Smallholders, garages, village halls and nurseries need a hand pump sprayer that puts out a small fire in wood, paper or cloth, and between times waters plants and washes walls. One person carries it to the spot, filled, and works it alone with one hand on the pump and the other on the nozzle. The jet should keep going through the whole pumping cycle, because one that stops and starts is hard to aim. The hand on the nozzle must be able to change from jet to fan. A helper must be able to top up the water while spraying goes on.

It stands filled for months in sheds and yards, and is filled from butts and ponds with grit in the water. The owner renews worn seals with simple tools. Replacement hose is ordinary 1/2 inch water hose, 12.5 mm bore and 19 mm outside.

It is a middle-priced product that should last for many years. The maker is a small metalworking shop for trade equipment. It can pay for at most three press tools or moulds, and has no automatic assembly.

| Target | Value |
|---|---|
| Yearly volume | 2,000 |
| Water at the fill mark | 15 L or more |
| Mass, empty | 6 kg at most |
| Mass with 15 L | 25 kg at most |
| Height, stored | 750 mm at most |
| Flow at 45 pumping cycles a minute | 6 L/min or more |
| Throw, nozzle level at 1.5 m | 7 m or more |
| Hand force, push or pull | 150 N at most |
| Water the pump cannot reach | 1 L at most |
| Filling | takes a 50 mm spout |
| Carrying | brim-full, without lasting set |

# The design

**What the targets ask for**

A level jet from 1.5 m falls for 0.55 s, so a 7 m throw needs at least 12.7 m/s, or 0.8 bar at the nozzle. 6 L/min at 45 cycles a minute is 133 ml a cycle. A pull of 150 N is more than the empty tank weighs, so something must hold the tank down.

**Decisions**

1. **Water stands unpressurised, with a pump in it.** A tank under air pressure would free one hand. But 0.8 bar on a lid 260 mm across is 4.2 kN, and nobody can top it up while it sprays. A loose pump in a bucket cannot be carried as one thing. So the tank is plain sheet, and only the pump and its hose see pressure.

2. **The pump delivers on both strokes.** A single-acting pump of 133 ml through a 3 mm jet has to pass it in 0.67 s. That is 28 m/s and 4 bar, or 157 N on a 340 mm stroke. A larger jet lowers the force, but the jet still stops for half of each cycle. Here a thick hollow rod fills about half the bore. The upstroke lifts out the ring of water round the rod, and the downstroke pushes out what the rod displaces.

3. **Bore 25.4, rod 17.5, stroke 340 mm.** The barrel is 27 mm brass tube with a 0.8 mm wall, as a 1.6 mm wall would take the sprayer to 6.2 kg. The upstroke gives 266 mm² × 340 = 90 ml, and the downstroke 240 mm² × 340 = 81 ml. At 45 cycles that is 7.7 L/min. Air shut in the top of the rod evens the jet at each reversal. Rubber bumpers end both strokes.

4. **Jet 3 mm.** 7.7 L/min through 7.1 mm² leaves at 18 m/s. A 4 mm jet gives 10 m/s and falls short at under 6 m. A 2.5 mm jet doubles the nozzle pressure and adds about 50 N to the upstroke, which the hand force cannot spare.

5. **Two loose balls for valves.** Each 12.7 mm stainless ball sits on a 90° seat over an 8.5 mm port and lifts 5 mm to a cross pin. The intake has a bought strainer with 0.4 mm gauze, far finer than the jet. Inside it a dip tube reaches to 14 mm above the floor. Ended at the strainer's thread, the intake would stand 30 mm up and leave 1.1 L.

6. **The pump hangs from the lid.** It stands on the axis, so its thrust runs evenly into the rim and down the wall. Its foot stays 4 mm clear of the bottom. An acetal funnel on a brace steadies the foot, keeps brass off zinc, and catches the pump as it goes back in. Three screws release the whole pump through a 43 mm hole, which its 40.3 mm foot passes.

7. **A tapered tank of 0.61 mm galvanised sheet.** Water stresses the wall by under 1 MPa (4.7 kPa × 107 / 0.61), so stiffness matters more, and three beads and a wired rim give it. The middle bead is the fill mark: 394 mm of water at a mean diameter of about 234 mm is 17 L. Hung from its side handle the tank tilts about 25°, and water at the mark rises some 60 mm on the low side, still below the rim.

8. **A folding foot loop.** The empty tank weighs 59 N against a pull of up to 150 N. Ballast would break the mass limit, so the user stands on a strap hinged to the foot ring, which folds up against the wall.

9. **Filling under a swinging flap.** A 56 mm hole takes the spout. A wave washer holds the flap where it is pushed, so the pump can work with the hole open.

10. **A spring blade makes the fan.** A second nozzle would need the pumping hand. The thumb bends a 0.25 mm stainless blade into the jet, and it springs clear when let go.

**How each family is made at 2,000 a year**

- Body, foot ring, bracket, foot loop, brace, flap, backing ring, clamps: laser-cut blanks, then rolled or bent where needed. They need developable shapes and one thickness each.
- Lid and carrying handle: the two press tools. The lid needs a rounded draw corner, and its holes come after drawing.
- Foot guide: the one mould, in acetal, with even walls and draft.
- Bottom: spun from a disc.
- Foot ring and loop bracket: mild steel, hot-dipped after welding, so the weld is covered.
- Pump head (brass) and T-socket (cast iron): sand cast, with 2 mm stock on machined faces. The head's pattern has 2° draft.
- Barrel and rod: sawn from drawn brass tube. The turned brass fittings carry the close fits and 0.05 to 0.12 mm solder gaps.
- Grip: turned beech, bedded in the socket and pinned.
- Spray blade: cut from spring strip, bent and brushed. Rim wire: bent to a hoop. Bumpers: cut from rubber sheet.
- Bought: hose, strainer, balls, packing, O-rings, spring pins, screws, nuts and washers.

**Order of assembly**

1. Screw the guide to the brace and solder the brace on the bottom. Close the body round bottom and rim wire.
2. Solder on the foot ring with its bracket, then the four lid nuts from inside. Test for leaks and fit the foot loop.
3. Press the nuts into the backing ring, solder it under the lid, and fit the flap. Screw lid and handle to the tank.
4. Solder shoe, head and gland sleeve to the barrel, and stop collar, plug and pin to the rod. Add lower bumper, ball, piston and ring.
5. Slide the plunger in from below, because its stop collar cannot pass the gland.
6. Fit packing, follower, gland nut, upper bumper, T-handle and outlet nipple, then the foot valve with its strainer.
7. Lower the pump into the tank and screw it down. Fit hose, clamps, second nipple, blade and nozzle.

**Check against the brief**

The model that follows still has the weak handle; it can't be released until that is changed as said below.

| Target | Verdict |
|---|---|
| 15 L at the mark | Met: 17 L |
| 6 kg empty | Not yet met: the pieces add up to about 5.97 kg, but the solder and the stronger handle come on top |
| 25 kg with 15 L | Met: about 21 kg, and 23 kg at the mark |
| 750 mm stored | Met: 641 mm over the handle |
| 6 L/min | Met on swept volume: 7.7 L/min, with 22% to spare for slip at the valves |
| 7 m throw | To be tested: 10 m before air drag (18 m/s × 0.55 s) |
| 150 N at the hand | To be tested: about 130 N estimated, of which the jet takes 49 N |
| 1 L left | Met: 0.5 L (14 mm over a 214 mm floor) |
| 50 mm spout | Met: 56 mm, once the stowed hose, which lies over the hole, is moved aside |
| Carried brim-full | Not yet met: 270 N. The grip reaches at most 300 MPa in steel that yields at 355; the narrower legs and the soldered lid nuts need the trial. A jerk while walking can double the load, so the strap needs 2 × 300 / 355 = 1.7 times the bending strength, from a deeper dish or thicker sheet still to be worked out, and the trial needs 540 N |
| Middle price | Not costed: material, tools and hours must be added up before release |
| Jet through the whole cycle | To be tested: both strokes deliver, but the dip at each reversal is not yet known |
| Seals renewed with simple tools | Not shown: spanners free the T-handle and foot valve, and the plunger comes out below, but the round gland nut and nozzle need flats, or proof that a hand can turn them |

**Weak spots, accepted or still open**

- The foot loop, backing ring and brace use up the mass allowed. Each takes the pump's load or steadies it, so they stay. The barrel makes up for them: with a 1.6 mm wall the pieces would add up to 6224 g. The 0.8 mm wall round the same bore saves 70 mm² × 465 mm × 8.5 g/cm³ = 277 g, and the fittings, bored smaller to suit, add 18 g. That gives 5965 g and leaves 35 g. A handle 1.3 times as thick would take 0.3 × 110 = 33 g of that, and the solder comes on top. So a little more mass must come off when the handle is worked out, and the finished sprayer must be weighed.
- The loop holds the tank at one side only. With the tank nearly empty, the pumping hand must also steady it, with about 18 N at the grip: (150 − 59) × 121 / 613.
- There is no shut-off. A nozzle left below the water level siphons, so it is hung through the carrying handle, its tip above the fill mark.
- There is no relief valve. With the jet blocked, 150 N makes about 6 bar, which stresses the barrel by 10 MPa; the hose is rated at 10 bar. A push of 240 N reaches that rating (1 MPa × 240 mm²), and a user leaning on the handle can pass it. So either a relief valve goes in, or hose and joints must be worked out for the hardest push.
- The gland nut has no lock, and overtightening it raises the hand force.
- Thumbed hard near its root, the blade is highly stressed. That needs a life test.
- Filled above about 18 L, the tank spills when carried.
- The brass pump still touches the galvanised lid, so in standing water the zinc is used up sooner. Its life when stored full needs a test.
- Frost can split the pump when it stands filled in a yard. How it is kept from freezing has still to be settled.

design.py (build123d, millimetres) builds the pieces and their assembly, and ends with product, the parts list, where each made piece names the folder of its shop programs. Its other words: bodies: what moves as one, the first standing still; joins: how the copies of a body hold; joints: a tree, each at 0 in the pose drawn; holds_by: the pair that keeps a setting, or hand, or load; flexible: thin and springy; stops: copies that meet at the end of a range; order: each copy with the way it comes from, and how far; show: about six seconds of the product at work; tube: a soft hose that may be pinched shut; in_place: wound, tied or threaded where it sits; limbs: a latch, tab or flap that bends as part of its piece; carries: the load of its use; yearly: how many are made in a year; spec: the ratings, loads, sizes and flows of such a product. Part 1 of 2:

FILE: design.py
"""Pump tank sprayer: a galvanised tank with a double-acting plunger pump, a hose and a jet nozzle."""
from math import acos, asin, cos, degrees, radians, sin, sqrt, tan

from build123d import *


# Tank
BODY_T = 0.61
BASE_R, TOP_R, NECK_R = 107.5, 131.5, 130  # outside
BASE_Z, NECK_Z = 3, 470
BEADS, BEAD_W, BEAD_H = (127, 412, 465), 8, 1.6  # the middle bead is the fill line, 17 litres
SEAM_W, SEAM_AT, SEAM_Z = 8, -91, (25.5, 468)  # beyond SEAM_Z the hooks are notched away, and the edges butt
HEM_H = 5  # the body's edge, folded up inside the bottom's flange
WIRE_D, WIRE_GAP = 2.5, 1  # an open hoop in the rim's curl
FOOT_H, FOOT_T = 25, 1.52
FLOOR_Z, BOTTOM_T, BOTTOM_CORNER = 18, 0.91, 2
BRACE_L, BRACE_W, BRACE_H, BRACE_FOOT, BRACE_T, BRACE_HOLE = 76, 72, 62, 12, 1.52, 48
GUIDE_BORE, GUIDE_WALL, GUIDE_NECK, GUIDE_MOUTH = 42.5, 2.5, 5, 74  # a funnel that steadies the pump's foot
GUIDE_PITCH, GUIDE_BOSS, GUIDE_PILOT, GUIDE_CLEAR, GUIDE_SCREW = 57, 6, 2.3, 3.2, (2.9, 9.5)
SOLDER, SOLDER_WIDE = 0.05, 0.12  # gap in a soldered lap; wider at a tube's raw bore or a cut edge

# Folding foot loop at the back
LOOP_L, LOOP_W, LOOP_T, LOOP_ROUND, LOOP_Z = 112, 16, 2.66, 7.5, 9
BRACKET_T, BRACKET_H, BRACKET_ARC, BRACKET_FLAT, BRACKET_ROUND = 1.9, 14, 19, 3, 5

# Lid, flap and carrying handle
LID_Z, LID_R, LID_T, SKIRT_H, LID_HOLE = 495, 135.9, 1.52, 24, 43
LID_CORNER = 3.1  # inside, two thicknesses for the draw
SCREW_Z, SCREW_AT = 482, 32
LID_SCREWS = (180 - SCREW_AT, 180 + SCREW_AT, SCREW_AT, -SCREW_AT)  # two through the handle
M5, M5_CLEAR, M4_CLEAR, SKIRT_HOLE = (5, 0.8), 5.8, 4.5, 6.4
LID_NUT_D, LID_NUT_H, LID_NUT_LEAD, LID_NUT_FLANGE, LID_NUT_FLANGE_T = 12, 3.8, 1, 15, 3
BACKING_T, CLINCH_D = 2.66, 6.4  # a ring under the lid, with clinch nuts for the pump
EMBOSS_D, EMBOSS_H, EMBOSS_R = 80, 4.2, 84  # raised panel across from the flap
FILL_D, FILL_AT, PAD_H = 56, 230, 2.7
FLAP_D, FLAP_T, FLAP_ARM, FLAP_TURN, LUG_D = 68, 1.52, 44, 56, 18
THUMB_X, THUMB_W, THUMB_H, THUMB_AT = 3, 14, 8, 38.5  # the flap's thumb tab
PIVOT_HOLE, WAVE_GAP = 4.3, 0.6  # the friction of flap and foot loop is set at their lock nuts
SPRING_WASHER_T = 1.2
HANDLE_T, HANDLE_TOP, HANDLE_CORNER = 2.66, 540, 26
HANDLE_EDGE, HANDLE_THROAT = (-147, 60.5), (-134.5, 55)  # across a leg: outer edge, deepest point
HANDLE_DISH, HANDLE_BEND = 25, 6
HANDLE_SIDE = ((-131, 480), (-134.5, 500), (-144.5, 534))  # the legs widen toward the grip
HANDLE_INSIDE, TAB_BACK, TAB_END, TAB_H = -123, 16, 8, 22

# Barrel and gland
BARREL_D, BARREL_WALL, BARREL_TOP = 26.975, 0.8, 553
FLANGE_D, FLANGE_T, FLANGE_PCD, COLLAR_D, HEAD_H = 84, 4, 64, 34, 25
OUTLET_AT, OUTLET_H, OUTLET_D, BOSS_D, BOSS_R = 127, 15, 10, 20, 28
DRAFT, BOSS_BLEND, CAST_FILLET, CAST_STOCK = 2, 2, 2.5, 2
GLAND_THREAD = (28, 1)
SLEEVE_SPIGOT, SLEEVE_COLLAR, SLEEVE_H = 14, 3.5, 12.5
PACKING_D, PACKING_H, BOX_DEPTH = 23.5, 8, 11
FOLLOWER_D, FOLLOWER_BORE, FOLLOWER_H = 23.3, 17.8, 5
NUT_D, NUT_H, NUT_TOP, NUT_ROUND, NUT_BORE = 34.5, 11, 2.5, 3, 18

# Plunger and valves
STROKE = 340
ROD_D, ROD_WALL, ROD_Z, ROD_PLAY = 17.462, 2.2, 117, 0.14
STOP_D, STOP_H = 22, 8
PLUG_D, PLUG_SPIGOT, PLUG_COLLAR, STUD_L, STUD_THREAD = 17.2, 12, 9.5, 16, (10, 1.5)
PLUG_FLATS, PLUG_LAND = 14, 1  # a spanner holds the rod here; the flats stay above the packing
PISTON_D, PISTON_H, PISTON_STUB, PISTON_THREAD = 25, 12, 9, (14, 1)
SPANNER_D, SPANNER_DEPTH, SPANNER_PCD = 3, 3, 15  # holes for a pin spanner
RING_ID, RING_CORD, GROOVE_D, GROOVE_W = 20, 3, 20.1, 4
FOOT_THREAD, FOOT_STUB, FOOT_HEX, FOOT_HEX_H, HEX_CHAMFER = (30, 1.5), 13, 34.925, 8, 1.5
FOOT_SEAL, FOOT_SEAL_BORE, FOOT_SEAL_DEPTH = (27, 2), 31, 3  # an O-ring in the foot valve's thread relief
SHOE_BORE, SHOE_DEPTH, SHOE_LEAD, SHOE_LEDGE, SHOE_H = 25.2, 14, 4, 19, 29
CAGE_D, CAGE_H, CAGE_BORE, PISTON_CONE = 20, 40, 13.1, 11
BALL_D, BALL_LIFT, PORT_D, WINDOW_D, WINDOW_RISE, PIN_D, ROD_PIN_L = 12.7, 5, 8.5, 7, 5, 2.5, 19
INTAKE_THREAD, INTAKE_STUB, INTAKE_D, INTAKE_L = (20.955, 1.814), 13, 13, 29  # G 1/2 (ISO 228) for the strainer, and a dip tube inside it
STRAINER_D, STRAINER_H, STRAINER_COLLAR, STRAINER_CAP, MESH = 36, 39, 10, 2, 0.4
END_FLOAT = 4  # the pump hangs from the lid, clear of the bottom

# T-handle
BUMPER_D, BUMPER_BORE, BUMPER_H = 22.8, 16.6, 3  # one is stretched over the plug's collar, one over the rod at its stop
GRIP_Z, GRIP_AT = 622, -46
EYE_D, EYE_BORE, EYE_L, STEM_D, STEM_BLEND, STEM_BEAD, STEM_BEAD_H = 38, 32, 35, 20, 7, 22.5, 9
GRIP_L, GRIP_END, GRIP_WAIST, GRIP_ROUND, GRIP_SEAT, GRIP_COVE, GRIP_PLAY = 202, 31.5, 27, 5, 28, 7, 0.4
GRIP_PIN_D, GRIP_PIN_L = 3, 24  # from the back

# Hose and nozzle
HOSE_D, HOSE_BORE = 19, 12.5  # 1/2 inch water hose
NIPPLE_THREAD, NIPPLE_STUB, NIPPLE_HEX, NIPPLE_HEX_H, NIPPLE_BORE = (12, 1), 13, 15.875, 6.5, 8
SEAL_ID, SEAL_CORD, SEAL_BORE, SEAL_DEPTH, SEAL_MOUTH = 10, 1.5, 12.8, 2.5, 13.8  # an O-ring in each nipple's thread relief
BARB_D, BARB_ROOT, BARB_PITCH, BARBS, BARB_NECK = 13.5, 12.2, 6, 3, 5
CLAMP_R, CLAMP_T, CLAMP_W, CLAMP_GAP, CLAMP_BEND, EAR_HOLE, EAR_END = 9.2, 1.52, 10, 2.5, 1.3, 16, 21
EAR_ROUND, CLAMP_AT, CLAMP_TILT = 3, 8, 20  # the band lies over two barbs
NOZZLE_AT, NOZZLE_DIP = (-170, 0, 468), 54
NOZZLE_D, NOZZLE_TIP, NOZZLE_L = 16.5, 9.5, 41
NOZZLE_SOCKET, NOZZLE_BORE, JET_D, JET_L = 17, 6, 3, 5
BLADE_T, BLADE_EYE, BLADE_W, BLADE_RISE, BLADE_ROLL = 0.25, 18, 15, 10.8, 10  # extra hard strip (EN 10151 +C1700), stress relieved
BLADE = ((16.5, 170, 1.25), (34.5, 5, 1.75), (26, 30, 20), (18.5, 8, 20))  # each stretch: length, angle off the jet, radius at its start
BLADE_HOLE, BLADE_ROUND, BLADE_ROOT, BLADE_SWING = 12.3, 7, (15.4, 3), 35.8
# The hose's centre line; its first run lies behind the tank
HOSE_PATH = ((-61, 98, 509), (-76, 146, 499), (-80, 190, 450), (-48, 210, 330), (35, 200, 218), (147, 162, 176),
             (190, 136, 183), (216, 98, 213), (213, 42, 271), (183, -28, 341), (140, -95, 409), (97, -130, 459),
             (48, -139, 500), (7, -122, 523), (-46, -74, 539), (-106, -18, 529))

# Worked out
BORE = BARREL_D - 2 * BARREL_WALL
ROD_BORE = ROD_D - 2 * ROD_WALL
WIRE_R, WIRE_Z = NECK_R + WIRE_D / 2, LID_Z - LID_T - BODY_T - WIRE_D / 2  # the rim seats under the lid's flat
BOTTOM_R, BOTTOM_Z = BASE_R - BODY_T - SOLDER, BASE_Z + BODY_T + BOTTOM_T / 2 + SOLDER
LID_NUT_SEAT = NECK_R - sqrt((NECK_R - BODY_T) ** 2 - (LID_NUT_FLANGE / 2) ** 2)  # the flange lies against the inside of the wall
LID_NUT_L = LID_NUT_SEAT + LID_NUT_FLANGE_T
FOOT_BORE_R = BASE_R + SOLDER_WIDE
BRACKET_R = FOOT_BORE_R + FOOT_T + BRACKET_T / 2
EAR_X = (BRACKET_R + 1.5 * BRACKET_T) * sin(radians(BRACKET_ARC)) + BRACKET_FLAT * cos(radians(BRACKET_ARC)) + 2 * BRACKET_T  # outside the bracket's ears
LOOP_X, LOOP_SWING = EAR_X + WAVE_GAP + LOOP_T, 90 + degrees(asin((LOOP_Z - LOOP_W / 2) / LOOP_L))
VALVE_Z = FLOOR_Z + END_FLOAT + STRAINER_H
FOOT_CORNERS = 2 * FOOT_HEX / sqrt(3)
BARREL_Z = VALVE_Z + FOOT_HEX_H + SHOE_LEDGE
PACKING_Z = BARREL_TOP + SLEEVE_H - BOX_DEPTH
GLAND_TOP = PACKING_Z + PACKING_H + FOLLOWER_H + NUT_TOP
ROD_TOP = GLAND_TOP + BUMPER_H - PLUG_COLLAR
STOP_Z = BARREL_TOP - SLEEVE_SPIGOT - STROKE - BUMPER_H - STOP_H
STEM_L = GRIP_Z - ROD_TOP - PLUG_COLLAR
CAGE_Z = FOOT_HEX_H + FOOT_STUB
FOOT_BALL_Z = CAGE_Z - CAGE_BORE / 2 + BALL_D / sqrt(2)  # both balls lie on 90 degree seats
PISTON_BALL_Z = PISTON_STUB - PISTON_CONE / 2 + BALL_D / sqrt(2)
FOOT_PIN_Z, ROD_PIN_Z = [z + BALL_LIFT + (BALL_D + PIN_D) / 2 for z in (FOOT_BALL_Z, PISTON_BALL_Z)]
FILL_R = (FLANGE_D + FLAP_D) / 2  # the shut flap lies against the pump's flange
FLAP_PLACE = Rot(Z=FILL_AT) * Pos(FILL_R, 0) * Rot(Z=FLAP_TURN)
PIVOT = (FLAP_PLACE * Pos(FLAP_ARM, 0)).position
FLAP_SWING = 360 - 2 * degrees(acos((PIVOT.length ** 2 + FLAP_ARM ** 2 - FILL_R ** 2) / (2 * PIVOT.length * FLAP_ARM)))
FLANGE_SCREWS = [Rot(Z=OUTLET_AT + turn) * Pos(FLANGE_PCD / 2, 0) for turn in (60, 180, 300)]
GUIDE_SCREWS = [Pos(side * GUIDE_PITCH / 2, 0) for side in (1, -1)]
SPANNER_HOLES = [Pos(side * SPANNER_PCD / 2, 0, -PISTON_H) * Rot(X=180) for side in (1, -1)]
DRILL_POINT = 0.5 / tan(radians(59))  # length of a drill's point for each mm of diameter
STANDING = (Align.CENTER, Align.CENTER, Align.MIN)
BARB_L = BARB_NECK + BARBS * BARB_PITCH


def radial(angle, radius, z):
    """A place on the side of the tank or the pump, its z pointing outward and its x downward."""
    return Rot(Z=angle) * Pos(radius, 0, z) * Rot(Y=90)


def wall_r(z):
    return BASE_R + (TOP_R - BASE_R) * (z - FOOT_H) / (NECK_Z - FOOT_H)


LOOP_Y = wall_r(LOOP_Z + LOOP_L) + LOOP_W / 2  # folded up, the loop lies against the tank
LOOP_PIVOTS = [Pos(0, LOOP_Y, LOOP_Z) * Rot(Y=side * 90) for side in (1, -1)]
OUTLET = radial(OUTLET_AT, BOSS_R, LID_Z + OUTLET_H)
NOZZLE = Pos(NOZZLE_AT) * Rot(Y=-90 - NOZZLE_DIP) * Rot(Z=BLADE_ROLL)  # z along the jet, x toward the blade
TAIL = NOZZLE * Rot(X=180)
CLAMPS = [place * Pos(Z=NIPPLE_HEX_H + CLAMP_AT) * Rot(Z=turn) for place, turn in ((OUTLET, 90 + CLAMP_TILT), (TAIL, 180 + BLADE_ROLL))]
CLAMP_SCREWS = [place * Pos(EAR_HOLE, -CLAMP_GAP / 2 - CLAMP_T) * Rot(X=90) for place in CLAMPS]


def turned(*outline):
    """A piece turned about z from its half section, given as (diameter, z)."""
    with BuildPart() as piece:
        with BuildSketch(Plane.XZ):
            Polygon(*[(d / 2, z) for d, z in outline], align=None)
        revolve()
    return piece.part


def ring(outside, bore, height):
    return turned((bore, 0), (outside, 0), (outside, height), (bore, height))


def drilled(d, depth):
    """What a drill takes out below z = 0, with its point."""
    return turned((0, 0), (d, 0), (d, -depth), (0, -depth - d * DRILL_POINT))


def hexagon(across_flats, height):
    with BuildPart() as prism:
        with BuildSketch():
            RegularPolygon(across_flats / 2, 6, major_radius=False)
        extrude(amount=height)
    return prism.part


def hex_chamfer(z, way):
    return [(FOOT_HEX + 1, z), (FOOT_CORNERS + 0.2, z + way * HEX_CHAMFER)]


def chamfered_hexagon(height):
    """The hexagon of foot valve and shoe; its corners are chamfered to slide into the guide."""
    return hexagon(FOOT_HEX, height) & turned((0, 0), *hex_chamfer(0, 1), *hex_chamfer(height, -1)[::-1], (0, height))


def stub(thread, length, z=0):
    """A male thread from a shoulder at z: relief, thread and chamfer, as (diameter, z)."""
    d, pitch = thread
    root = d - 1.5 * pitch
    return [(root, z), (root, z + 2 * pitch), (d, z + 2.75 * pitch), (d, z + length - 0.75 * pitch), (root, z + length)]


def tapped(thread, depth):
    """A female thread from z = 0 that ends in a relief, as (diameter, z)."""
    d, pitch = thread
    return [(d, 0), (d, depth - 2 * pitch), (d + 0.4, depth - 2 * pitch), (d + 0.4, depth)]


def seal_bore(d, depth):
    """The bore for an O-ring, with its lead-in, as (diameter, z)."""
    return [(d + 0.7, 0), (d, 0.6), (d, depth)]


def make_body():
    hem = BODY_T + SOLDER + BOTTOM_T / 2
    beads = [(wall_r(z + rise) + out, z + rise) for z in BEADS for rise, out in ((-BEAD_W / 2, 0), (0, BEAD_H), (BEAD_W / 2, 0))]
    low, high = [radial(SEAM_AT, wall_r(z) + BODY_T - 0.1, z).position for z in SEAM_Z]
    with BuildPart() as body:
        with BuildSketch(Plane.XZ):
            with BuildLine():
                Line((BASE_R - 2 * hem, BOTTOM_Z + HEM_H), (BASE_R - 2 * hem, BOTTOM_Z))
                CenterArc((BASE_R - hem, BOTTOM_Z), hem, 180, 180)
                FilletPolyline((BASE_R, BOTTOM_Z), (BASE_R, FOOT_H + 1), *beads[:-1], (NECK_R, NECK_Z - 1), (NECK_R, WIRE_Z), radius=4)
                CenterArc((WIRE_R, WIRE_Z), WIRE_D / 2, 180, -265)  # rim, curled over the wire
                offset(amount=BODY_T, side=Side.LEFT)
            make_face()
        revolve()
        with BuildSketch(Plane(low, x_dir=Plane(Rot(Z=SEAM_AT)).y_dir, z_dir=high - low)):  # soldered lock seam, its four layers as one
            RectangleRounded(SEAM_W, 4 * BODY_T + 0.2, 2 * BODY_T)
        extrude(amount=(high - low).length)
        with Locations(*[radial(angle, NECK_R, SCREW_Z) for angle in LID_SCREWS]):
            Cylinder(LID_NUT_D / 2 + SOLDER, 4, mode=Mode.SUBTRACT)
    return body.part


def make_rim_wire():
    with BuildPart() as wire:
        with BuildSketch(Plane.XZ), Locations((WIRE_R, 0)):
            Circle(WIRE_D / 2)
        revolve(revolution_arc=360 - degrees(WIRE_GAP / WIRE_R))
    return wire.part


def make_bottom():
    with BuildPart() as bottom:
        Cylinder(BOTTOM_R, FLOOR_Z - BOTTOM_Z, align=STANDING)
        fillet(bottom.edges().sort_by(Axis.Z)[0], BOTTOM_CORNER + BOTTOM_T)
        offset(amount=-BOTTOM_T, openings=bottom.faces().sort_by(Axis.Z)[-1])
    return bottom.part


def make_foot_ring():
    return ring(2 * (FOOT_BORE_R + FOOT_T), 2 * FOOT_BORE_R, FOOT_H)


def make_loop_bracket():
    with BuildPart() as bracket:
        with BuildSketch():
            with BuildLine():
                back = CenterArc((0, 0), BRACKET_R, 90, -BRACKET_ARC)
                flat = Line(back @ 1, back @ 1 + (back % 1) * BRACKET_FLAT)
                bend = JernArc(flat @ 1, flat % 1, 1.5 * BRACKET_T, 90 + BRACKET_ARC)
                Line(bend @ 1, ((bend @ 1).X, LOOP_Y + BRACKET_H / 2))
            trace(line_width=BRACKET_T)
            mirror(about=Plane.YZ)
        extrude(amount=BRACKET_H / 2, both=True)
        fillet(bracket.edges().filter_by(Axis.X).group_by(Axis.Y)[-1], BRACKET_ROUND)
        with Locations(Pos(0, LOOP_Y) * Rot(Y=90)):
            Hole(PIVOT_HOLE / 2)
    return bracket.part


def make_foot_loop():
    x, top = LOOP_X - LOOP_T / 2, LOOP_L - LOOP_T / 2
    with BuildPart() as loop:
        with BuildSketch(Plane.XZ):
            with BuildLine():
                bow = CenterArc((0, top - x), x, 0, 180)
                Line(bow @ 0, (x, -LOOP_W / 2))
                Line(bow @ 1, (-x, -LOOP_W / 2))
            trace(line_width=LOOP_T)
        extrude(amount=LOOP_W / 2, both=True)
        fillet(loop.edges().filter_by(Axis.X).group_by(Axis.Z)[0], LOOP_ROUND)
        with Locations(Rot(Y=90)):
            Hole(PIVOT_HOLE / 2)
    return loop.part


def make_brace():
    side, top, foot = (BRACE_W - BRACE_T) / 2, BRACE_H - BRACE_T / 2, BRACE_W / 2 + BRACE_FOOT
    with BuildPart() as brace:
        with BuildSketch(Plane.YZ):
            with BuildLine():
                FilletPolyline((-foot, BRACE_T / 2), (-side, BRACE_T / 2), (-side, top), (side, top), (side, BRACE_T / 2),
                               (foot, BRACE_T / 2), radius=1.5 * BRACE_T)
            trace(line_width=BRACE_T)
        extrude(amount=BRACE_L / 2, both=True)
        Hole(BRACE_HOLE / 2)
        with Locations(*GUIDE_SCREWS):
            Hole(GUIDE_CLEAR / 2)
    return brace.part


def guide_inside():
    """The guide's drafted bore and its funnel, from the bottom up, as (diameter, z)."""
    rim = GUIDE_NECK + (GUIDE_MOUTH - GUIDE_BORE) / 2
    return [(GUIDE_BORE, -GUIDE_NECK), (GUIDE_BORE + 0.3, GUIDE_NECK), (GUIDE_MOUTH + 0.3, rim)]


def make_foot_guide():
    (mouth, rim), neck, slope = guide_inside()[-1], GUIDE_BORE + 2 * GUIDE_WALL, GUIDE_WALL * (sqrt(2) - 1)
    pilot = Cone(GUIDE_PILOT / 2 + 0.05, GUIDE_PILOT / 2 - 0.05, GUIDE_SCREW[1], align=STANDING)
    with BuildPart() as guide:
        add(turned((0, rim), (mouth + 2 * GUIDE_WALL, rim), (mouth + 2 * GUIDE_WALL, rim - slope), (neck + 0.3, GUIDE_NECK - slope), (neck, -GUIDE_NECK), (0, -GUIDE_NECK)))
        with BuildSketch(), Locations(*GUIDE_SCREWS):
            Circle(GUIDE_BOSS / 2)
        extrude(amount=rim, taper=-1)
        add(turned((0, -GUIDE_NECK), *guide_inside(), (0, rim)), mode=Mode.SUBTRACT)
        with Locations(*GUIDE_SCREWS):
            add(pilot, mode=Mode.SUBTRACT)
    return guide.part


def lid_nut_outline():
    return [(LID_NUT_FLANGE - 1, -LID_NUT_L), (LID_NUT_FLANGE, 0.5 - LID_NUT_L), (LID_NUT_FLANGE, -LID_NUT_SEAT), (LID_NUT_D, -LID_NUT_SEAT),
            (LID_NUT_D, LID_NUT_H - LID_NUT_LEAD), (LID_NUT_D - 2 * LID_NUT_LEAD, LID_NUT_H)]


def make_lid_nut():  # its screw draws the flange against the wall; the solder seals it and keeps it from turning
    return turned((M5[0], -LID_NUT_L), *lid_nut_outline(), (M5[0], LID_NUT_H))


def flap_outline(disc, lug):
    """Disc and pivot lug, joined by their tangents."""
    lean = acos((disc - lug) / 2 / FLAP_ARM)
    flank = [(x + d / 2 * cos(lean), d / 2 * sin(lean)) for x, d in ((0, disc), (FLAP_ARM, lug))]
    with BuildSketch() as outline:
        Circle(disc / 2)
        with Locations((FLAP_ARM, 0)):
            Circle(lug / 2)
        Polygon(*[(x, -y) for x, y in flank], *flank[::-1], align=None)
    return outline.sketch


def lid_form(inset, depth):
    """The lid's outer face as a solid, or a face lying inset under it; the top is at z = 0."""
    with BuildPart() as form:
        with Locations((0, 0, -inset)):
            Cylinder(LID_R - inset, depth - inset, align=(Align.CENTER, Align.CENTER, Align.MAX))
        fillet(form.edges().sort_by(Axis.Z)[-1], LID_CORNER + LID_T - inset)
        spread = -0.6 - 2 * inset * tan(radians(22.5))
        with BuildSketch(Plane(FLAP_PLACE).offset(-inset)):  # raised seat of the flap
            add(flap_outline(FLAP_D + spread, LUG_D + spread))
        extrude(amount=PAD_H, taper=45)
        with BuildSketch(Plane.XY.offset(-inset)), PolarLocations(EMBOSS_R, 1, FILL_AT - 180):
            Circle((EMBOSS_D + spread) / 2)
        extrude(amount=EMBOSS_H, taper=45)
    return form.part

def make_lid():
    with BuildPart() as lid:
        add(lid_form(0, SKIRT_H))
        add(lid_form(LID_T, SKIRT_H), mode=Mode.SUBTRACT)
        Hole(LID_HOLE / 2)
        with Locations(*FLANGE_SCREWS):
            Hole(M5_CLEAR / 2)
        with Locations(FLAP_PLACE):
            Hole(FILL_D / 2)
        with Locations(PIVOT):
            Hole(PIVOT_HOLE / 2)
        with Locations(*[radial(angle, LID_R, SCREW_Z - LID_Z) for angle in LID_SCREWS]):
            Cylinder(SKIRT_HOLE / 2, 4, mode=Mode.SUBTRACT)
    return lid.part


def make_backing_ring():
    with BuildPart() as backing:
        add(ring(FLANGE_D, LID_HOLE, BACKING_T))
        with Locations(*FLANGE_SCREWS):
            Hole(CLINCH_D / 2)
    return backing.part

def make_flap():
    with BuildPart() as flap:
        with BuildSketch():
            add(flap_outline(FLAP_D, LUG_D))
            with Locations((FLAP_ARM, 0)):
                Circle(PIVOT_HOLE / 2, mode=Mode.SUBTRACT)
        extrude(amount=FLAP_T)
        with BuildSketch(Plane.YZ.offset(THUMB_X)):
            with BuildLine():
                FilletPolyline((0, FLAP_T / 2), (THUMB_AT - FLAP_T / 2, FLAP_T / 2), (THUMB_AT - FLAP_T / 2, THUMB_H), radius=1.5 * FLAP_T)
            trace(line_width=FLAP_T)
        extrude(amount=THUMB_W / 2, both=True)
        fillet(flap.edges().filter_by(Axis.Y).group_by(Axis.Z)[-1], THUMB_H / 4)
    return flap.part


def on_tab(along):
    """A point of the handle's foot on the skirt's tangent, so far past its screw."""
    return (Rot(Z=180 - SCREW_AT) * Pos(LID_R, -along)).position


def handle_arch(spare):
    """The handle as pressed, a dished strap that runs out into its feet, with so much to trim at every edge."""
    (x, y), low = HANDLE_THROAT, SCREW_Z - TAB_H / 2 - spare
    edge = Vector(HANDLE_EDGE) + (Vector(HANDLE_EDGE) - Vector(HANDLE_THROAT)).normalized() * spare
    with BuildPart() as arch:
        with BuildLine():
            FilletPolyline((x, y, low), (x, y, HANDLE_TOP), (x, -y, HANDLE_TOP), (x, -y, low), radius=HANDLE_CORNER)
        with BuildSketch(Plane.XY.offset(low)):
            with BuildLine():
                FilletPolyline(edge, HANDLE_THROAT, on_tab(-TAB_BACK), on_tab(TAB_END + spare), radius=(HANDLE_DISH, HANDLE_BEND))
                offset(amount=HANDLE_T, side=Side.LEFT)
            make_face()
        sweep()
    return arch.part


def make_handle():
    low, shoulder, top = SCREW_Z - TAB_H / 2, SCREW_Z + TAB_H / 2, HANDLE_TOP + HANDLE_CORNER
    with BuildPart() as handle:
        add(handle_arch(0))
        with BuildSketch(Plane.XZ):
            with BuildLine():
                side = ThreePointArc(*HANDLE_SIDE)
                Polyline(side @ 1, (HANDLE_SIDE[-1][0], top), (HANDLE_INSIDE, top), (HANDLE_INSIDE, shoulder), (0, shoulder), (0, low),
                         (HANDLE_SIDE[0][0], low), side @ 0)
            make_face()
        extrude(amount=LID_R, both=True, mode=Mode.INTERSECT)
        with Locations(*[radial(angle, LID_R, SCREW_Z) for angle in LID_SCREWS[:2]]):
            Cylinder(M5_CLEAR / 2, 3 * HANDLE_T, mode=Mode.SUBTRACT)
    return handle.part


def make_barrel():
    with BuildPart() as barrel:
        add(ring(BARREL_D, BORE, BARREL_TOP - BARREL_Z))
        with Locations(radial(0, BARREL_D / 2, LID_Z + OUTLET_H - BARREL_Z)):
            Hole(OUTLET_D / 2, BARREL_D / 4)
    return barrel.part


def make_barrel_shoe():  # its thread clears the piston ring, and a cone leads the ring into the barrel
    core, socket = FOOT_THREAD[0] - FOOT_THREAD[1], BARREL_D + 2 * SOLDER
    with BuildPart() as shoe:
        add(chamfered_hexagon(SHOE_H))
        add(turned((0, 0), *seal_bore(FOOT_SEAL_BORE, FOOT_SEAL_DEPTH), (FOOT_THREAD[0], FOOT_SEAL_DEPTH), *tapped(FOOT_THREAD, SHOE_DEPTH)[1:], (core, SHOE_DEPTH),
                   (SHOE_BORE, SHOE_DEPTH + SHOE_LEAD), (SHOE_BORE, SHOE_LEDGE), (socket, SHOE_LEDGE), (socket, SHOE_H), (0, SHOE_H)), mode=Mode.SUBTRACT)
    return shoe.part


def head_casting():
    """Flange, collar and outlet boss as cast, with stock under the flange, on the collar's top and on the boss's face."""
    lean = tan(radians(DRAFT))
    with BuildPart() as head:
        Cone(COLLAR_D / 2 + HEAD_H * lean, COLLAR_D / 2 - CAST_STOCK * lean, HEAD_H + CAST_STOCK, align=STANDING, rotation=(0, 0, 180))
        with BuildSketch(Plane.YZ):
            with BuildLine():
                crown = CenterArc((0, OUTLET_H), BOSS_D / 2 - OUTLET_H * lean, DRAFT, 180 - 2 * DRAFT)
                Polyline(crown @ 1, (-BOSS_D / 2, 0), (BOSS_D / 2, 0), crown @ 0)
            make_face()
        extrude(amount=FLANGE_D / 2)
        fillet(head.edges().filter_by(lambda edge: edge.geom_type in (GeomType.BSPLINE, GeomType.HYPERBOLA)), BOSS_BLEND)
        split(bisect_by=Plane((BOSS_R + CAST_STOCK, 0, OUTLET_H), z_dir=(1, 0, lean)), keep=Keep.BOTTOM)
        with Locations((0, 0, -CAST_STOCK)):
            Cone(FLANGE_D / 2 + (PAD_H + CAST_STOCK) * lean, FLANGE_D / 2 - (FLANGE_T - PAD_H) * lean, FLANGE_T + CAST_STOCK, align=STANDING)
        fillet(head.faces().filter_by(Plane.XY).sort_by(Axis.Z)[1].inner_wires()[0].edges(), CAST_FILLET)
    return head.part


def make_pump_head():
    with BuildPart() as head:
        add(head_casting())
        split(bisect_by=Plane.XY, keep=Keep.TOP)
        split(bisect_by=Plane.XY.offset(HEAD_H), keep=Keep.BOTTOM)
        with Locations((BOSS_R, 0, FLANGE_T)):
            Box(BOSS_R, FLANGE_D, HEAD_H, align=(Align.MIN, Align.CENTER, Align.MIN), mode=Mode.SUBTRACT)
        Hole(BARREL_D / 2 + SOLDER)
        with Locations(*[Rot(Z=-OUTLET_AT) * place for place in FLANGE_SCREWS]):
            Hole(M5_CLEAR / 2)
        with Locations(radial(0, BOSS_R, OUTLET_H)):
            Hole(NIPPLE_THREAD[0] / 2, BOSS_R - BARREL_D / 4)
            add(drilled(SEAL_BORE, SEAL_DEPTH), mode=Mode.SUBTRACT)
            add(turned((0, 0), (SEAL_MOUTH, 0), (0, -SEAL_MOUTH / 2)), mode=Mode.SUBTRACT)
    return head.part


def make_gland_sleeve():
    spigot, guide, floor = BORE - 2 * SOLDER_WIDE, ROD_D + ROD_PLAY, SLEEVE_H - BOX_DEPTH
    return turned((guide, -SLEEVE_SPIGOT), (spigot - 1, -SLEEVE_SPIGOT), (spigot, 0.5 - SLEEVE_SPIGOT), (spigot, 0), (BARREL_D, 0),
                  (BARREL_D, SLEEVE_COLLAR), *stub(GLAND_THREAD, SLEEVE_H - SLEEVE_COLLAR, SLEEVE_COLLAR),
                  (PACKING_D, SLEEVE_H), (PACKING_D, floor), (guide, floor))


def make_packing():  # drawn into the rod and the box that it presses on
    return ring(PACKING_D + 0.4, ROD_D - 0.5, PACKING_H)


def make_follower():
    return ring(FOLLOWER_D, FOLLOWER_BORE, FOLLOWER_H)


def make_gland_nut():
    depth = NUT_H - NUT_TOP
    with BuildPart() as nut:
        add(turned((NUT_D - 2, 0), (NUT_D, 1), (NUT_D, NUT_H), (NUT_BORE, NUT_H), (NUT_BORE, depth), *tapped(GLAND_THREAD, depth)[::-1]))
        fillet(nut.edges().group_by(Axis.Z)[-1].sort_by(SortBy.LENGTH)[-1], NUT_ROUND)
    return nut.part


def make_rod():
    with BuildPart() as rod:
        add(ring(ROD_D, ROD_BORE, ROD_TOP - ROD_Z))
        Hole(PISTON_THREAD[0] / 2, PISTON_STUB + 1)
        with Locations(radial(0, 0, ROD_PIN_Z)):
            Hole(PIN_D / 2 + SOLDER)
        with Locations(*[radial(angle, 0, PISTON_STUB + WINDOW_RISE) for angle in (0, 90)]):
            Hole(WINDOW_D / 2)
    return rod.part


def make_rod_pin():  # the piston ball's stop, soldered through both walls of the rod
    return turned((0, 0), (PIN_D, 0), (PIN_D, ROD_PIN_L), (0, ROD_PIN_L))


def make_rod_plug():
    spigot = ROD_BORE - 2 * SOLDER_WIDE
    with BuildPart() as plug:
        add(turned((0, -PLUG_SPIGOT), (spigot - 1, -PLUG_SPIGOT), (spigot, 0.5 - PLUG_SPIGOT), (spigot, 0), (PLUG_D, 0), (PLUG_D, PLUG_COLLAR),
                   *stub(STUD_THREAD, STUD_L, PLUG_COLLAR), (0, PLUG_COLLAR + STUD_L)))
        with Locations((0, 0, PLUG_LAND)), PolarLocations(PLUG_FLATS / 2, 2):
            Box(PLUG_D, PLUG_D, PLUG_COLLAR, align=(Align.MIN, Align.CENTER, Align.MIN), mode=Mode.SUBTRACT)
    return plug.part


def make_stop_collar():
    return ring(STOP_D, ROD_D + 2 * SOLDER, STOP_H)


def make_piston():
    low, high = -(PISTON_H + GROOVE_W) / 2, -(PISTON_H - GROOVE_W) / 2
    with BuildPart() as piston:
        add(turned((PORT_D, -PISTON_H), (PISTON_D - 1, -PISTON_H), (PISTON_D, 0.5 - PISTON_H), (PISTON_D, low), (GROOVE_D, low),
                   (GROOVE_D, high), (PISTON_D, high), (PISTON_D, -0.5), (PISTON_D - 1, 0), *stub(PISTON_THREAD, PISTON_STUB),
                   (PISTON_CONE, PISTON_STUB), (PORT_D, PISTON_STUB - (PISTON_CONE - PORT_D) / 2)))
        spanner_hole = drilled(SPANNER_D, SPANNER_DEPTH)
        with Locations(*SPANNER_HOLES):
            add(spanner_hole, mode=Mode.SUBTRACT)
    return piston.part


def intake_outline():
    """The strainer's thread and the dip tube, from the hexagon down."""
    return [*[(d, -z) for d, z in stub(INTAKE_THREAD, INTAKE_STUB)], (INTAKE_D, -INTAKE_STUB), (INTAKE_D, 0.5 - INTAKE_L), (INTAKE_D - 1, -INTAKE_L)]


def make_foot_valve():
    with BuildPart() as valve:
        add(chamfered_hexagon(FOOT_HEX_H))
        add(turned((0, -INTAKE_L), *intake_outline()[::-1], *stub(FOOT_THREAD, FOOT_STUB, FOOT_HEX_H), (CAGE_D, CAGE_Z), (CAGE_D, CAGE_H), (0, CAGE_H)))
        add(turned((0, -INTAKE_L), (PORT_D, -INTAKE_L), (PORT_D, CAGE_Z - (CAGE_BORE - PORT_D) / 2), (CAGE_BORE, CAGE_Z), (CAGE_BORE, CAGE_H), (0, CAGE_H)),
            mode=Mode.SUBTRACT)
        with Locations(*[radial(angle, 0, CAGE_Z + WINDOW_RISE) for angle in (0, 90)]):
            Hole(WINDOW_D / 2)
        with Locations(radial(0, 0, FOOT_PIN_Z)):
            Hole(PIN_D / 2)
    return valve.part


def make_bumper():
    return ring(BUMPER_D, BUMPER_BORE, BUMPER_H)


def socket_casting(stock=0):
    """Eye and stem, solid; stock is left on the three end faces."""
    with BuildPart() as socket:
        Cylinder(EYE_D / 2, EYE_L + 2 * stock, rotation=(0, 90, 0))
        with BuildSketch(Plane.XZ) as stem:
            Polygon((0, 0), (0, -STEM_L - stock), (STEM_BEAD / 2, -STEM_L - stock), (STEM_BEAD / 2, STEM_BEAD_H - 2 - STEM_L),
                    (STEM_D / 2, STEM_BEAD_H + 2 - STEM_L), (STEM_D / 2, 0), align=None)
            fillet(stem.vertices().filter_by_position(Axis.Y, 1 - STEM_L, -1), 4)
        revolve()
        fillet(socket.edges().filter_by(GeomType.BSPLINE), STEM_BLEND)
    return socket.part


def make_socket():
    with BuildPart() as socket:
        add(socket_casting())
        with Locations(radial(0, 0, 0)):
            Hole(EYE_BORE / 2)
        with Locations(Pos(Z=-STEM_L) * Rot(X=180)):
            Hole(STUD_THREAD[0] / 2, STUD_L + 3)
            Hole((STUD_THREAD[0] - STUD_THREAD[1]) / 2, STEM_L)
        with Locations(radial(90, EYE_D / 2, 0)):
            Hole(GRIP_PIN_D / 2, EYE_D / 2)
    return socket.part


def grip_line():
    """The grip's half outline, from end to end: a seat for the eye, two waists and flared, rounded ends."""
    half = [((EYE_BORE - GRIP_PLAY) / 2, GRIP_SEAT / 2), (GRIP_WAIST / 2, GRIP_SEAT / 2 + GRIP_COVE), (GRIP_END / 2, GRIP_L / 2), (0, GRIP_L / 2)]
    with BuildLine() as line:
        FilletPolyline(*[(r, -z) for r, z in half[::-1]], *half, radius=GRIP_ROUND)
    return line.wire()


def make_grip():
    with BuildPart() as grip:
        with BuildSketch(Plane.XZ):
            with BuildLine():
                add(grip_line())
                Line((0, -GRIP_L / 2), (0, GRIP_L / 2))
            make_face()
        revolve()
        with Locations(radial(90, EYE_D / 2, 0)):
            Hole(GRIP_PIN_D / 2, GRIP_PIN_L + 1)
    return grip.part


def barb_outline():
    crests = [NIPPLE_HEX_H + BARB_NECK + k * BARB_PITCH for k in range(BARBS)]
    return [(HOSE_BORE, NIPPLE_HEX_H), (HOSE_BORE, crests[0] - 1), *[corner for z in crests for corner in ((BARB_D, z), (BARB_ROOT, z + BARB_PITCH - 0.8))],
            (BARB_ROOT - 1.2, NIPPLE_HEX_H + BARB_L)]


def make_nipple():
    with BuildPart() as nipple:
        add(hexagon(NIPPLE_HEX, NIPPLE_HEX_H))
        add(turned((0, -NIPPLE_STUB), *[(d, -z) for d, z in stub(NIPPLE_THREAD, NIPPLE_STUB)[::-1]], *barb_outline(), (0, NIPPLE_HEX_H + BARB_L)))
        Hole(NIPPLE_BORE / 2)
    return nipple.part


def make_hose():
    (start, leave), (end, reach) = [[(place * Pos(Z=NIPPLE_HEX_H + z)).position for z in (0.5, BARB_L + 2)] for place in (OUTLET, TAIL)]
    with BuildPart() as hose:
        with BuildLine():
            Line(start, leave)
            Spline(leave, *HOSE_PATH, reach, tangents=((leave - start).normalized(), (end - reach).normalized()), tangent_scalars=(1, 1))
            Line(reach, end)
        with BuildSketch(Plane(start, z_dir=leave - start)):
            Circle(HOSE_D / 2)
            Circle(HOSE_BORE / 2, mode=Mode.SUBTRACT)
        sweep()
    return hose.part


def make_clamp():
    mouth = asin((CLAMP_GAP / 2 + CLAMP_T + CLAMP_BEND) / (CLAMP_R + CLAMP_T + CLAMP_BEND))
    with BuildPart() as clamp:
        with BuildSketch():
            with BuildLine():
                band = CenterArc((0, 0), CLAMP_R, 180, degrees(mouth) - 180)
                bend = JernArc(band @ 1, band % 1, CLAMP_BEND + CLAMP_T, 90 - degrees(mouth))
                Line(bend @ 1, (EAR_END, CLAMP_GAP / 2))
                offset(amount=CLAMP_T, side=Side.LEFT)
            make_face()
            mirror(about=Plane.XZ)
        extrude(amount=CLAMP_W / 2, both=True)
        fillet(clamp.edges().filter_by(Axis.Y).group_by(Axis.X)[-1], EAR_ROUND)
        with Locations(Pos(EAR_HOLE, 0) * Rot(X=90)):
            Hole(M4_CLEAR / 2)
    return clamp.part


def nozzle_outline():
    return [(NOZZLE_D, 0), (NOZZLE_D, 6), (NOZZLE_TIP, NOZZLE_L - 0.8), (NOZZLE_TIP - 1.6, NOZZLE_L)]


def make_nozzle():
    d, core, jet = NIPPLE_THREAD[0], NIPPLE_THREAD[0] - NIPPLE_THREAD[1], NOZZLE_L - JET_L
    return turned(*seal_bore(SEAL_BORE, SEAL_DEPTH)[::-1], *nozzle_outline(), (JET_D, NOZZLE_L), (JET_D, jet), (NOZZLE_BORE, jet - (NOZZLE_BORE - JET_D) * DRILL_POINT),
                  (NOZZLE_BORE, NOZZLE_SOCKET + (core - NOZZLE_BORE) * DRILL_POINT), (core, NOZZLE_SOCKET), (core, NIPPLE_STUB + 2), (d, NIPPLE_STUB + 2), (d, SEAL_DEPTH))


def blade_line():
    """Corners of the deflector's face that looks toward the nozzle, as (x, z)."""
    corners = [(0, BLADE_T), (BLADE_RISE, BLADE_T)]
    for length, angle, _ in BLADE:
        x, z = corners[-1]
        corners.append((x + length * sin(radians(angle)), z + length * cos(radians(angle))))
    return corners


def make_deflector():  # a hairpin behind the nozzle lengthens the spring
    with BuildPart() as blade:
        with BuildSketch(Plane.XZ):
            with BuildLine():
                FilletPolyline(*blade_line(), radius=[radius for *_, radius in BLADE])
                offset(amount=BLADE_T, side=Side.RIGHT)
            make_face()
        extrude(amount=BLADE_W / 2, both=True)
        fillet(blade.edges().filter_by(lambda edge: edge.length < 2 * BLADE_T).group_by(Axis.Z)[-1], BLADE_ROUND)
        Cylinder(BLADE_EYE / 2, BLADE_T, align=STANDING)
        Hole(BLADE_HOLE / 2)
    return blade.part


# Standard parts
def make_pan_screw(d, length):  # ISO 7045
    head, height = {4: (8, 3.1), 5: (9.5, 3.7)}[d]
    with BuildPart() as screw:
        add(turned((0, -length), (d, -length), (d, 0), (head, 0), (head, 0.45 * height), (0.6 * head, height), (0, height)))
        with Locations((0, 0, height)), PolarLocations(0, 2, angular_range=180):
            Box(d, d / 5, height, mode=Mode.SUBTRACT)
    return screw.part


def make_tapping_screw(d, length):  # ISO 7049
    return turned((0, -length), (0.2 * d, -length), (d, 0.8 * d - length), (d, 0), (1.9 * d, 0), (1.9 * d, 0.4 * d), (1.25 * d, 0.83 * d), (0, 0.83 * d))


def make_clinch_nut():  # M5
    return turned((M5[0], -0.9), (CLINCH_D, -0.9), (CLINCH_D, 0), (8.7, 0), (8.7, 2), (M5[0], 2))


def make_nut():  # ISO 4032, M4
    with BuildPart() as nut:
        add(hexagon(7, 3.2))
        Hole(2)
    return nut.part


def make_lock_nut():  # ISO 10511, M4
    return make_nut() + turned((4, 3.2), (6.6, 3.2), (5.6, 5), (4, 5))


def make_spring_washer():  # DIN 127 B, M5, pressed flat
    with BuildPart() as washer:
        add(ring(9.2, 5.1, SPRING_WASHER_T))
        Box(5, 0.3, 3 * SPRING_WASHER_T, align=(Align.MIN, Align.CENTER, Align.CENTER), mode=Mode.SUBTRACT)
    return washer.part


def make_spring_pin(d, length):  # ISO 8752, as fitted
    with BuildPart() as pin:
        add(turned((0.6 * d, 0), (0.8 * d, 0), (d, 0.5), (d, length - 0.5), (0.8 * d, length), (0.6 * d, length)))
        Box(d, 0.3, length, align=(Align.MAX, Align.CENTER, Align.MIN), mode=Mode.SUBTRACT)
    return pin.part


def make_o_ring(bore, cord):
    return Torus((bore + cord) / 2, cord / 2)

def make_strainer():  # a gauze basket between a tapped collar and a cap; the gauze is drawn as slits
    inside, floor = STRAINER_D - 2 * MESH, STRAINER_CAP - STRAINER_H
    with BuildPart() as strainer:
        add(turned((0, -STRAINER_H), (STRAINER_D - 3, -STRAINER_H), (STRAINER_D, 1.5 - STRAINER_H), (STRAINER_D, 0), (INTAKE_THREAD[0], 0),
                   (INTAKE_THREAD[0], -STRAINER_COLLAR), (inside, -STRAINER_COLLAR), (inside, floor), (0, floor)))
        with BuildSketch(Plane.XY.offset(floor)), PolarLocations(STRAINER_D / 2, 72):
            Rectangle(2, MESH)
        extrude(amount=-floor - STRAINER_COLLAR, mode=Mode.SUBTRACT)
    return strainer.part


if __name__ == "__main__":
    m5_screw, m4_nut, lock_nut, washer, bumper = make_pan_screw(5, 14), make_nut(), make_lock_nut(), make_spring_washer(), make_bumper()
    nipple, seal, clamp, lid_nut = make_nipple(), make_o_ring(SEAL_ID, SEAL_CORD), make_clamp(), make_lid_nut()
    seats = [radial(angle, LID_R + HANDLE_T * (angle > 90), SCREW_Z) for angle in LID_SCREWS]

    lid, brace_top, backing = Pos(Z=LID_Z), Pos(Z=FLOOR_Z + BRACE_H), Pos(Z=LID_Z - LID_T - BACKING_T)
    flap = lid * FLAP_PLACE * Pos(Z=PAD_H)
    flange_seats = [lid * place * Pos(Z=FLANGE_T) for place in FLANGE_SCREWS]
    waves = [flap * Pos(FLAP_ARM, 0, FLAP_T), *[pivot * Pos(Z=EAR_X) for pivot in LOOP_PIVOTS]]
    valve, rod, tee = Pos(Z=VALVE_Z), Pos(Z=ROD_Z), Pos(Z=GRIP_Z) * Rot(Z=GRIP_AT)
    assembly = Compound(children=[
        Location() * make_body(),  # Body-1
        Pos(Z=WIRE_Z) * make_rim_wire(),  # Rim wire-1
        Pos(Z=FLOOR_Z) * Rot(X=180) * make_bottom(),  # Bottom-1
        Rot(Z=90) * make_foot_ring(),  # Foot ring-1
        Pos(Z=LOOP_Z) * make_loop_bracket(),  # Loop bracket-1
        Pos(0, LOOP_Y, LOOP_Z) * make_foot_loop(),  # Foot loop-1
        *[pivot * Pos(Z=LOOP_X) * make_pan_screw(4, 12) for pivot in LOOP_PIVOTS],  # Loop screw
        *[pivot * Pos(Z=EAR_X - BRACKET_T) * Rot(X=180) * lock_nut for pivot in LOOP_PIVOTS],  # Loop nut
        Pos(Z=FLOOR_Z) * make_brace(),  # Brace-1
        brace_top * make_foot_guide(),  # Foot guide-1
        *[brace_top * place * Pos(Z=-BRACE_T) * Rot(X=180) * make_tapping_screw(*GUIDE_SCREW) for place in GUIDE_SCREWS],  # Guide screw
        *[radial(angle, NECK_R, SCREW_Z) * lid_nut for angle in LID_SCREWS],  # Lid nut
        lid * make_lid(),  # Lid-1
        backing * make_backing_ring(),  # Backing ring-1
        flap * make_flap(),  # Fill flap-1
        *[place * ring(9, 4.3, 0.5) for place in waves],  # Wave washer
        flap * Pos(FLAP_ARM, 0, FLAP_T + WAVE_GAP) * make_pan_screw(4, 10),  # Flap screw-1
        flap * Pos(FLAP_ARM, 0, -LID_T) * Rot(X=180) * lock_nut,  # Flap nut-1
        Location() * make_handle(),  # Carrying handle-1
        *[seat * washer for seat in seats + flange_seats],  # Spring washer
        *[seat * Pos(Z=SPRING_WASHER_T) * m5_screw for seat in seats[:2]],  # Handle screw
        *[seat * Pos(Z=SPRING_WASHER_T) * make_pan_screw(5, 12) for seat in seats[2:]],  # Lid screw
        Pos(Z=BARREL_Z) * Rot(Z=OUTLET_AT) * make_barrel(),  # Barrel-1
        valve * Pos(Z=FOOT_HEX_H) * make_barrel_shoe(),  # Barrel shoe-1
        lid * Rot(Z=OUTLET_AT) * make_pump_head(),  # Pump head-1
        *[seat * Pos(Z=SPRING_WASHER_T) * m5_screw for seat in flange_seats],  # Flange screw
        *[backing * place * Rot(X=180) * make_clinch_nut() for place in FLANGE_SCREWS],  # Flange nut
        Pos(Z=BARREL_TOP) * make_gland_sleeve(),  # Gland sleeve-1
        Pos(Z=PACKING_Z) * make_packing(),  # Packing-1
        Pos(Z=PACKING_Z + PACKING_H) * make_follower(),  # Follower-1
        Pos(Z=GLAND_TOP - NUT_H) * make_gland_nut(),  # Gland nut-1
        valve * make_foot_valve(),  # Foot valve-1
        valve * Pos(Z=FOOT_BALL_Z) * Sphere(BALL_D / 2),  # Foot ball-1
        valve * radial(0, -CAGE_D / 2, FOOT_PIN_Z) * make_spring_pin(PIN_D, CAGE_D),  # Foot pin-1
        valve * Pos(Z=FOOT_HEX_H + FOOT_SEAL_DEPTH / 2) * make_o_ring(*FOOT_SEAL),  # Foot seal-1
        valve * make_strainer(),  # Strainer-1
        rod * make_rod(),  # Plunger rod-1
        rod * make_piston(),  # Piston-1
        rod * Pos(Z=-PISTON_H / 2) * make_o_ring(RING_ID, RING_CORD),  # Piston ring-1
        rod * Pos(Z=PISTON_BALL_Z) * Sphere(BALL_D / 2),  # Piston ball-1
        rod * radial(0, -ROD_PIN_L / 2, ROD_PIN_Z) * make_rod_pin(),  # Rod pin-1
        Pos(Z=STOP_Z) * make_stop_collar(),  # Stop collar-1
        Pos(Z=ROD_TOP) * make_rod_plug(),  # Rod plug-1
        *[Pos(Z=z) * bumper for z in (GLAND_TOP, STOP_Z + STOP_H)],  # Bumper
        tee * make_socket(),  # T-socket-1
        tee * Rot(Y=90) * make_grip(),  # Grip-1
        tee * radial(90, EYE_D / 2 - GRIP_PIN_L, 0) * make_spring_pin(GRIP_PIN_D, GRIP_PIN_L),  # Grip pin-1
        *[place * nipple for place in (OUTLET, TAIL)],  # Hose nipple
        *[place * Pos(Z=-BLADE_T - SEAL_CORD / 2 - 0.1) * seal for place in (OUTLET, TAIL)],  # Nipple seal
        Location() * make_hose(),  # Hose-1
        *[place * clamp for place in CLAMPS],  # Hose clamp
        CLAMP_SCREWS[0] * make_pan_screw(4, 25),  # Outlet clamp screw-1
        CLAMP_SCREWS[1] * make_pan_screw(4, 12),  # Nozzle clamp screw-1
        *[place * Pos(Z=-CLAMP_GAP - 2 * CLAMP_T) * Rot(X=180) * m4_nut for place in CLAMP_SCREWS],  # Clamp nut
        NOZZLE * make_deflector(),  # Deflector-1
        NOZZLE * Pos(Z=BLADE_T) * make_nozzle(),  # Nozzle-1
    ])


def made(folder, material, finish, **more):
    return {"folder": folder, "material": material, "finish": finish, **more}


def thread(size, z0, z1, male, place=Location()):
    return {"male": male, "d": size[0], "pitch": size[1], "from": list((place * Pos(Z=z0)).position), "to": list((place * Pos(Z=z1)).position)}


def put(*copies, way=(0, 0, 1), travel=40):
    return {"put": list(copies), "from": list(way), "travel": travel}


def outward(place):
    return list(Plane(place).z_dir)


def clamp_steps(n, screw):
    """A clamp takes its screw and nut loosely, and is slid along the hose."""
    steps = [{"put": [f"Hose clamp-{n}"]}, put(screw, way=outward(CLAMP_SCREWS[n - 1])), put(f"Clamp nut-{n}", way=outward(CLAMP_SCREWS[n - 1] * Rot(X=180)))]
    return [{"group": f"clamp {n}", "steps": steps}, {"put": [f"@clamp {n}"], "along": "Hose-1"}]


DOWN = (0, 0, -1)
GALVANISED, BRASS, STAINLESS = "galvanised steel DX51D", "brass C360", "stainless steel 304"
VALVE_BALL = {"bought": "stainless steel valve ball 12.7 mm, grade 100", "material": STAINLESS, "finish": "stainless steel", "grams": 8.5}


def stainless(name):
    return {"bought": name, "material": STAINLESS, "finish": "stainless steel"}


def spring_pin(d, length):
    return {"bought": f"slotted spring pin ISO 8752 {d} x {length}, stainless", "material": "stainless spring steel 301", "finish": "stainless steel", "flexible": True}


product = {
    "name": "Pump tank sprayer",
    "yearly": 2000,
    "pieces": {
        "Body": made("body", GALVANISED, "galvanised steel", set=True),
        "Rim wire": made("rim_wire", "mild steel S235", "zinc steel", flexible=True),
        "Bottom": made("bottom", GALVANISED, "galvanised steel"),
        "Foot ring": made("foot_ring", "mild steel S235", "galvanised steel"),
        "Loop bracket": made("loop_bracket", "mild steel S235", "galvanised steel"),
        "Foot loop": made("foot_loop", GALVANISED, "galvanised steel"),
        "Brace": made("brace", GALVANISED, "galvanised steel"),
        "Foot guide": made("foot_guide", "acetal (POM)", "black plastic"),
        "Lid nut": made("lid_nut", BRASS, "brass", threads=[thread(M5, -LID_NUT_L, LID_NUT_H, False)]),
        "Lid": made("lid", GALVANISED, "galvanised steel"),
        "Backing ring": made("backing_ring", GALVANISED, "galvanised steel"),
        "Fill flap": made("flap", GALVANISED, "galvanised steel"),
        "Carrying handle": made("handle", "structural steel S355", "#4a3528 paint"),
        "Barrel": made("barrel", "brass C260", "blackened brass"),
        "Barrel shoe": made("barrel_shoe", BRASS, "blackened brass", threads=[thread(FOOT_THREAD, FOOT_SEAL_DEPTH, SHOE_DEPTH - 3, False)]),
        "Pump head": made("pump_head", "brass CC754S", "blackened brass", threads=[thread(NIPPLE_THREAD, -SEAL_DEPTH, -NIPPLE_STUB - 1, False, radial(0, BOSS_R, OUTLET_H))]),
        "Gland sleeve": made("gland_sleeve", BRASS, "blackened brass", threads=[thread(GLAND_THREAD, SLEEVE_COLLAR + 2, SLEEVE_H, True)]),
        "Follower": made("follower", BRASS, "brass"),
        "Gland nut": made("gland_nut", BRASS, "blackened brass", threads=[thread(GLAND_THREAD, 0, NUT_H - NUT_TOP - 2, False)]),
        "Foot valve": made("foot_valve", BRASS, "brass", threads=[thread(FOOT_THREAD, FOOT_HEX_H + 3, CAGE_Z, True), thread(INTAKE_THREAD, -4, -INTAKE_STUB, True)]),
        "Plunger rod": made("rod", "brass C260", "brass", threads=[thread(PISTON_THREAD, 0, PISTON_STUB + 1, False)]),
        "Rod pin": made("rod_pin", "brass C260", "brass"),
        "Piston": made("piston", BRASS, "brass", threads=[thread(PISTON_THREAD, 2, PISTON_STUB, True)]),
        "Stop collar": made("stop_collar", BRASS, "brass"),
        "Rod plug": made("rod_plug", BRASS, "brass", threads=[thread(STUD_THREAD, PLUG_COLLAR + 3, PLUG_COLLAR + STUD_L, True)]),
        "Bumper": made("bumper", "rubber EPDM", "black rubber"),
        "T-socket": made("socket", "cast iron", "#302c26 paint", threads=[thread(STUD_THREAD, -STEM_L, STUD_L + 2 - STEM_L, False)]),
        "Grip": made("grip", "beech", "#553a28 paint"),
        "Hose nipple": made("nipple", BRASS, "brass", threads=[thread(NIPPLE_THREAD, -2, -NIPPLE_STUB, True)]),
        "Hose clamp": made("clamp", GALVANISED, "galvanised steel"),
        "Deflector": made("deflector", "stainless spring steel 301", "stainless steel"),
        "Nozzle": made("nozzle", BRASS, "blackened brass", threads=[thread(NIPPLE_THREAD, SEAL_DEPTH, NIPPLE_STUB + 1, False)]),
        "Hose": {"bought": "reinforced water hose 12.5 x 19, 1.43 m, 10 bar", "material": "rubber EPDM", "finish": "black rubber", "flexible": True, "tube": HOSE_D},
        "Packing": {"bought": "greased plaited gland packing, 3 mm square", "material": "fabric", "finish": "dark grey fabric"},  # three rings of greased flax, as one
        "Piston ring": {"bought": "ORING 20x3", "material": "rubber NBR"},
        "Nipple seal": {"bought": "ORING 10x1.5", "material": "rubber NBR"},
        "Foot seal": {"bought": "ORING 27x2", "material": "rubber NBR"},
        "Strainer": {**stainless("screw-on suction strainer G 1/2, 36 x 39, stainless gauze 0.4 mm"), "material": "PA6", "grams": 15,
                     "threads": [thread(INTAKE_THREAD, 0, -STRAINER_COLLAR, False)]},
        "Foot ball": VALVE_BALL,
        "Piston ball": VALVE_BALL,
        "Foot pin": spring_pin(PIN_D, CAGE_D),
        "Grip pin": spring_pin(GRIP_PIN_D, GRIP_PIN_L),
        "Flap screw": stainless("ISO7045 M4x10"),
        "Flap nut": stainless("ISO10511 M4"),
        "Loop screw": stainless("ISO7045 M4x12"),
        "Loop nut": stainless("ISO10511 M4"),
        "Guide screw": stainless("TAPPING 2.9x9.5"),
        "Wave washer": stainless("DIN137 M4"),  # its waves are drawn flat
        "Spring washer": stainless("spring lock washer M5, DIN 127 B, 5.1 x 9.2 x 1.2"),
        "Handle screw": stainless("ISO7045 M5x14"),
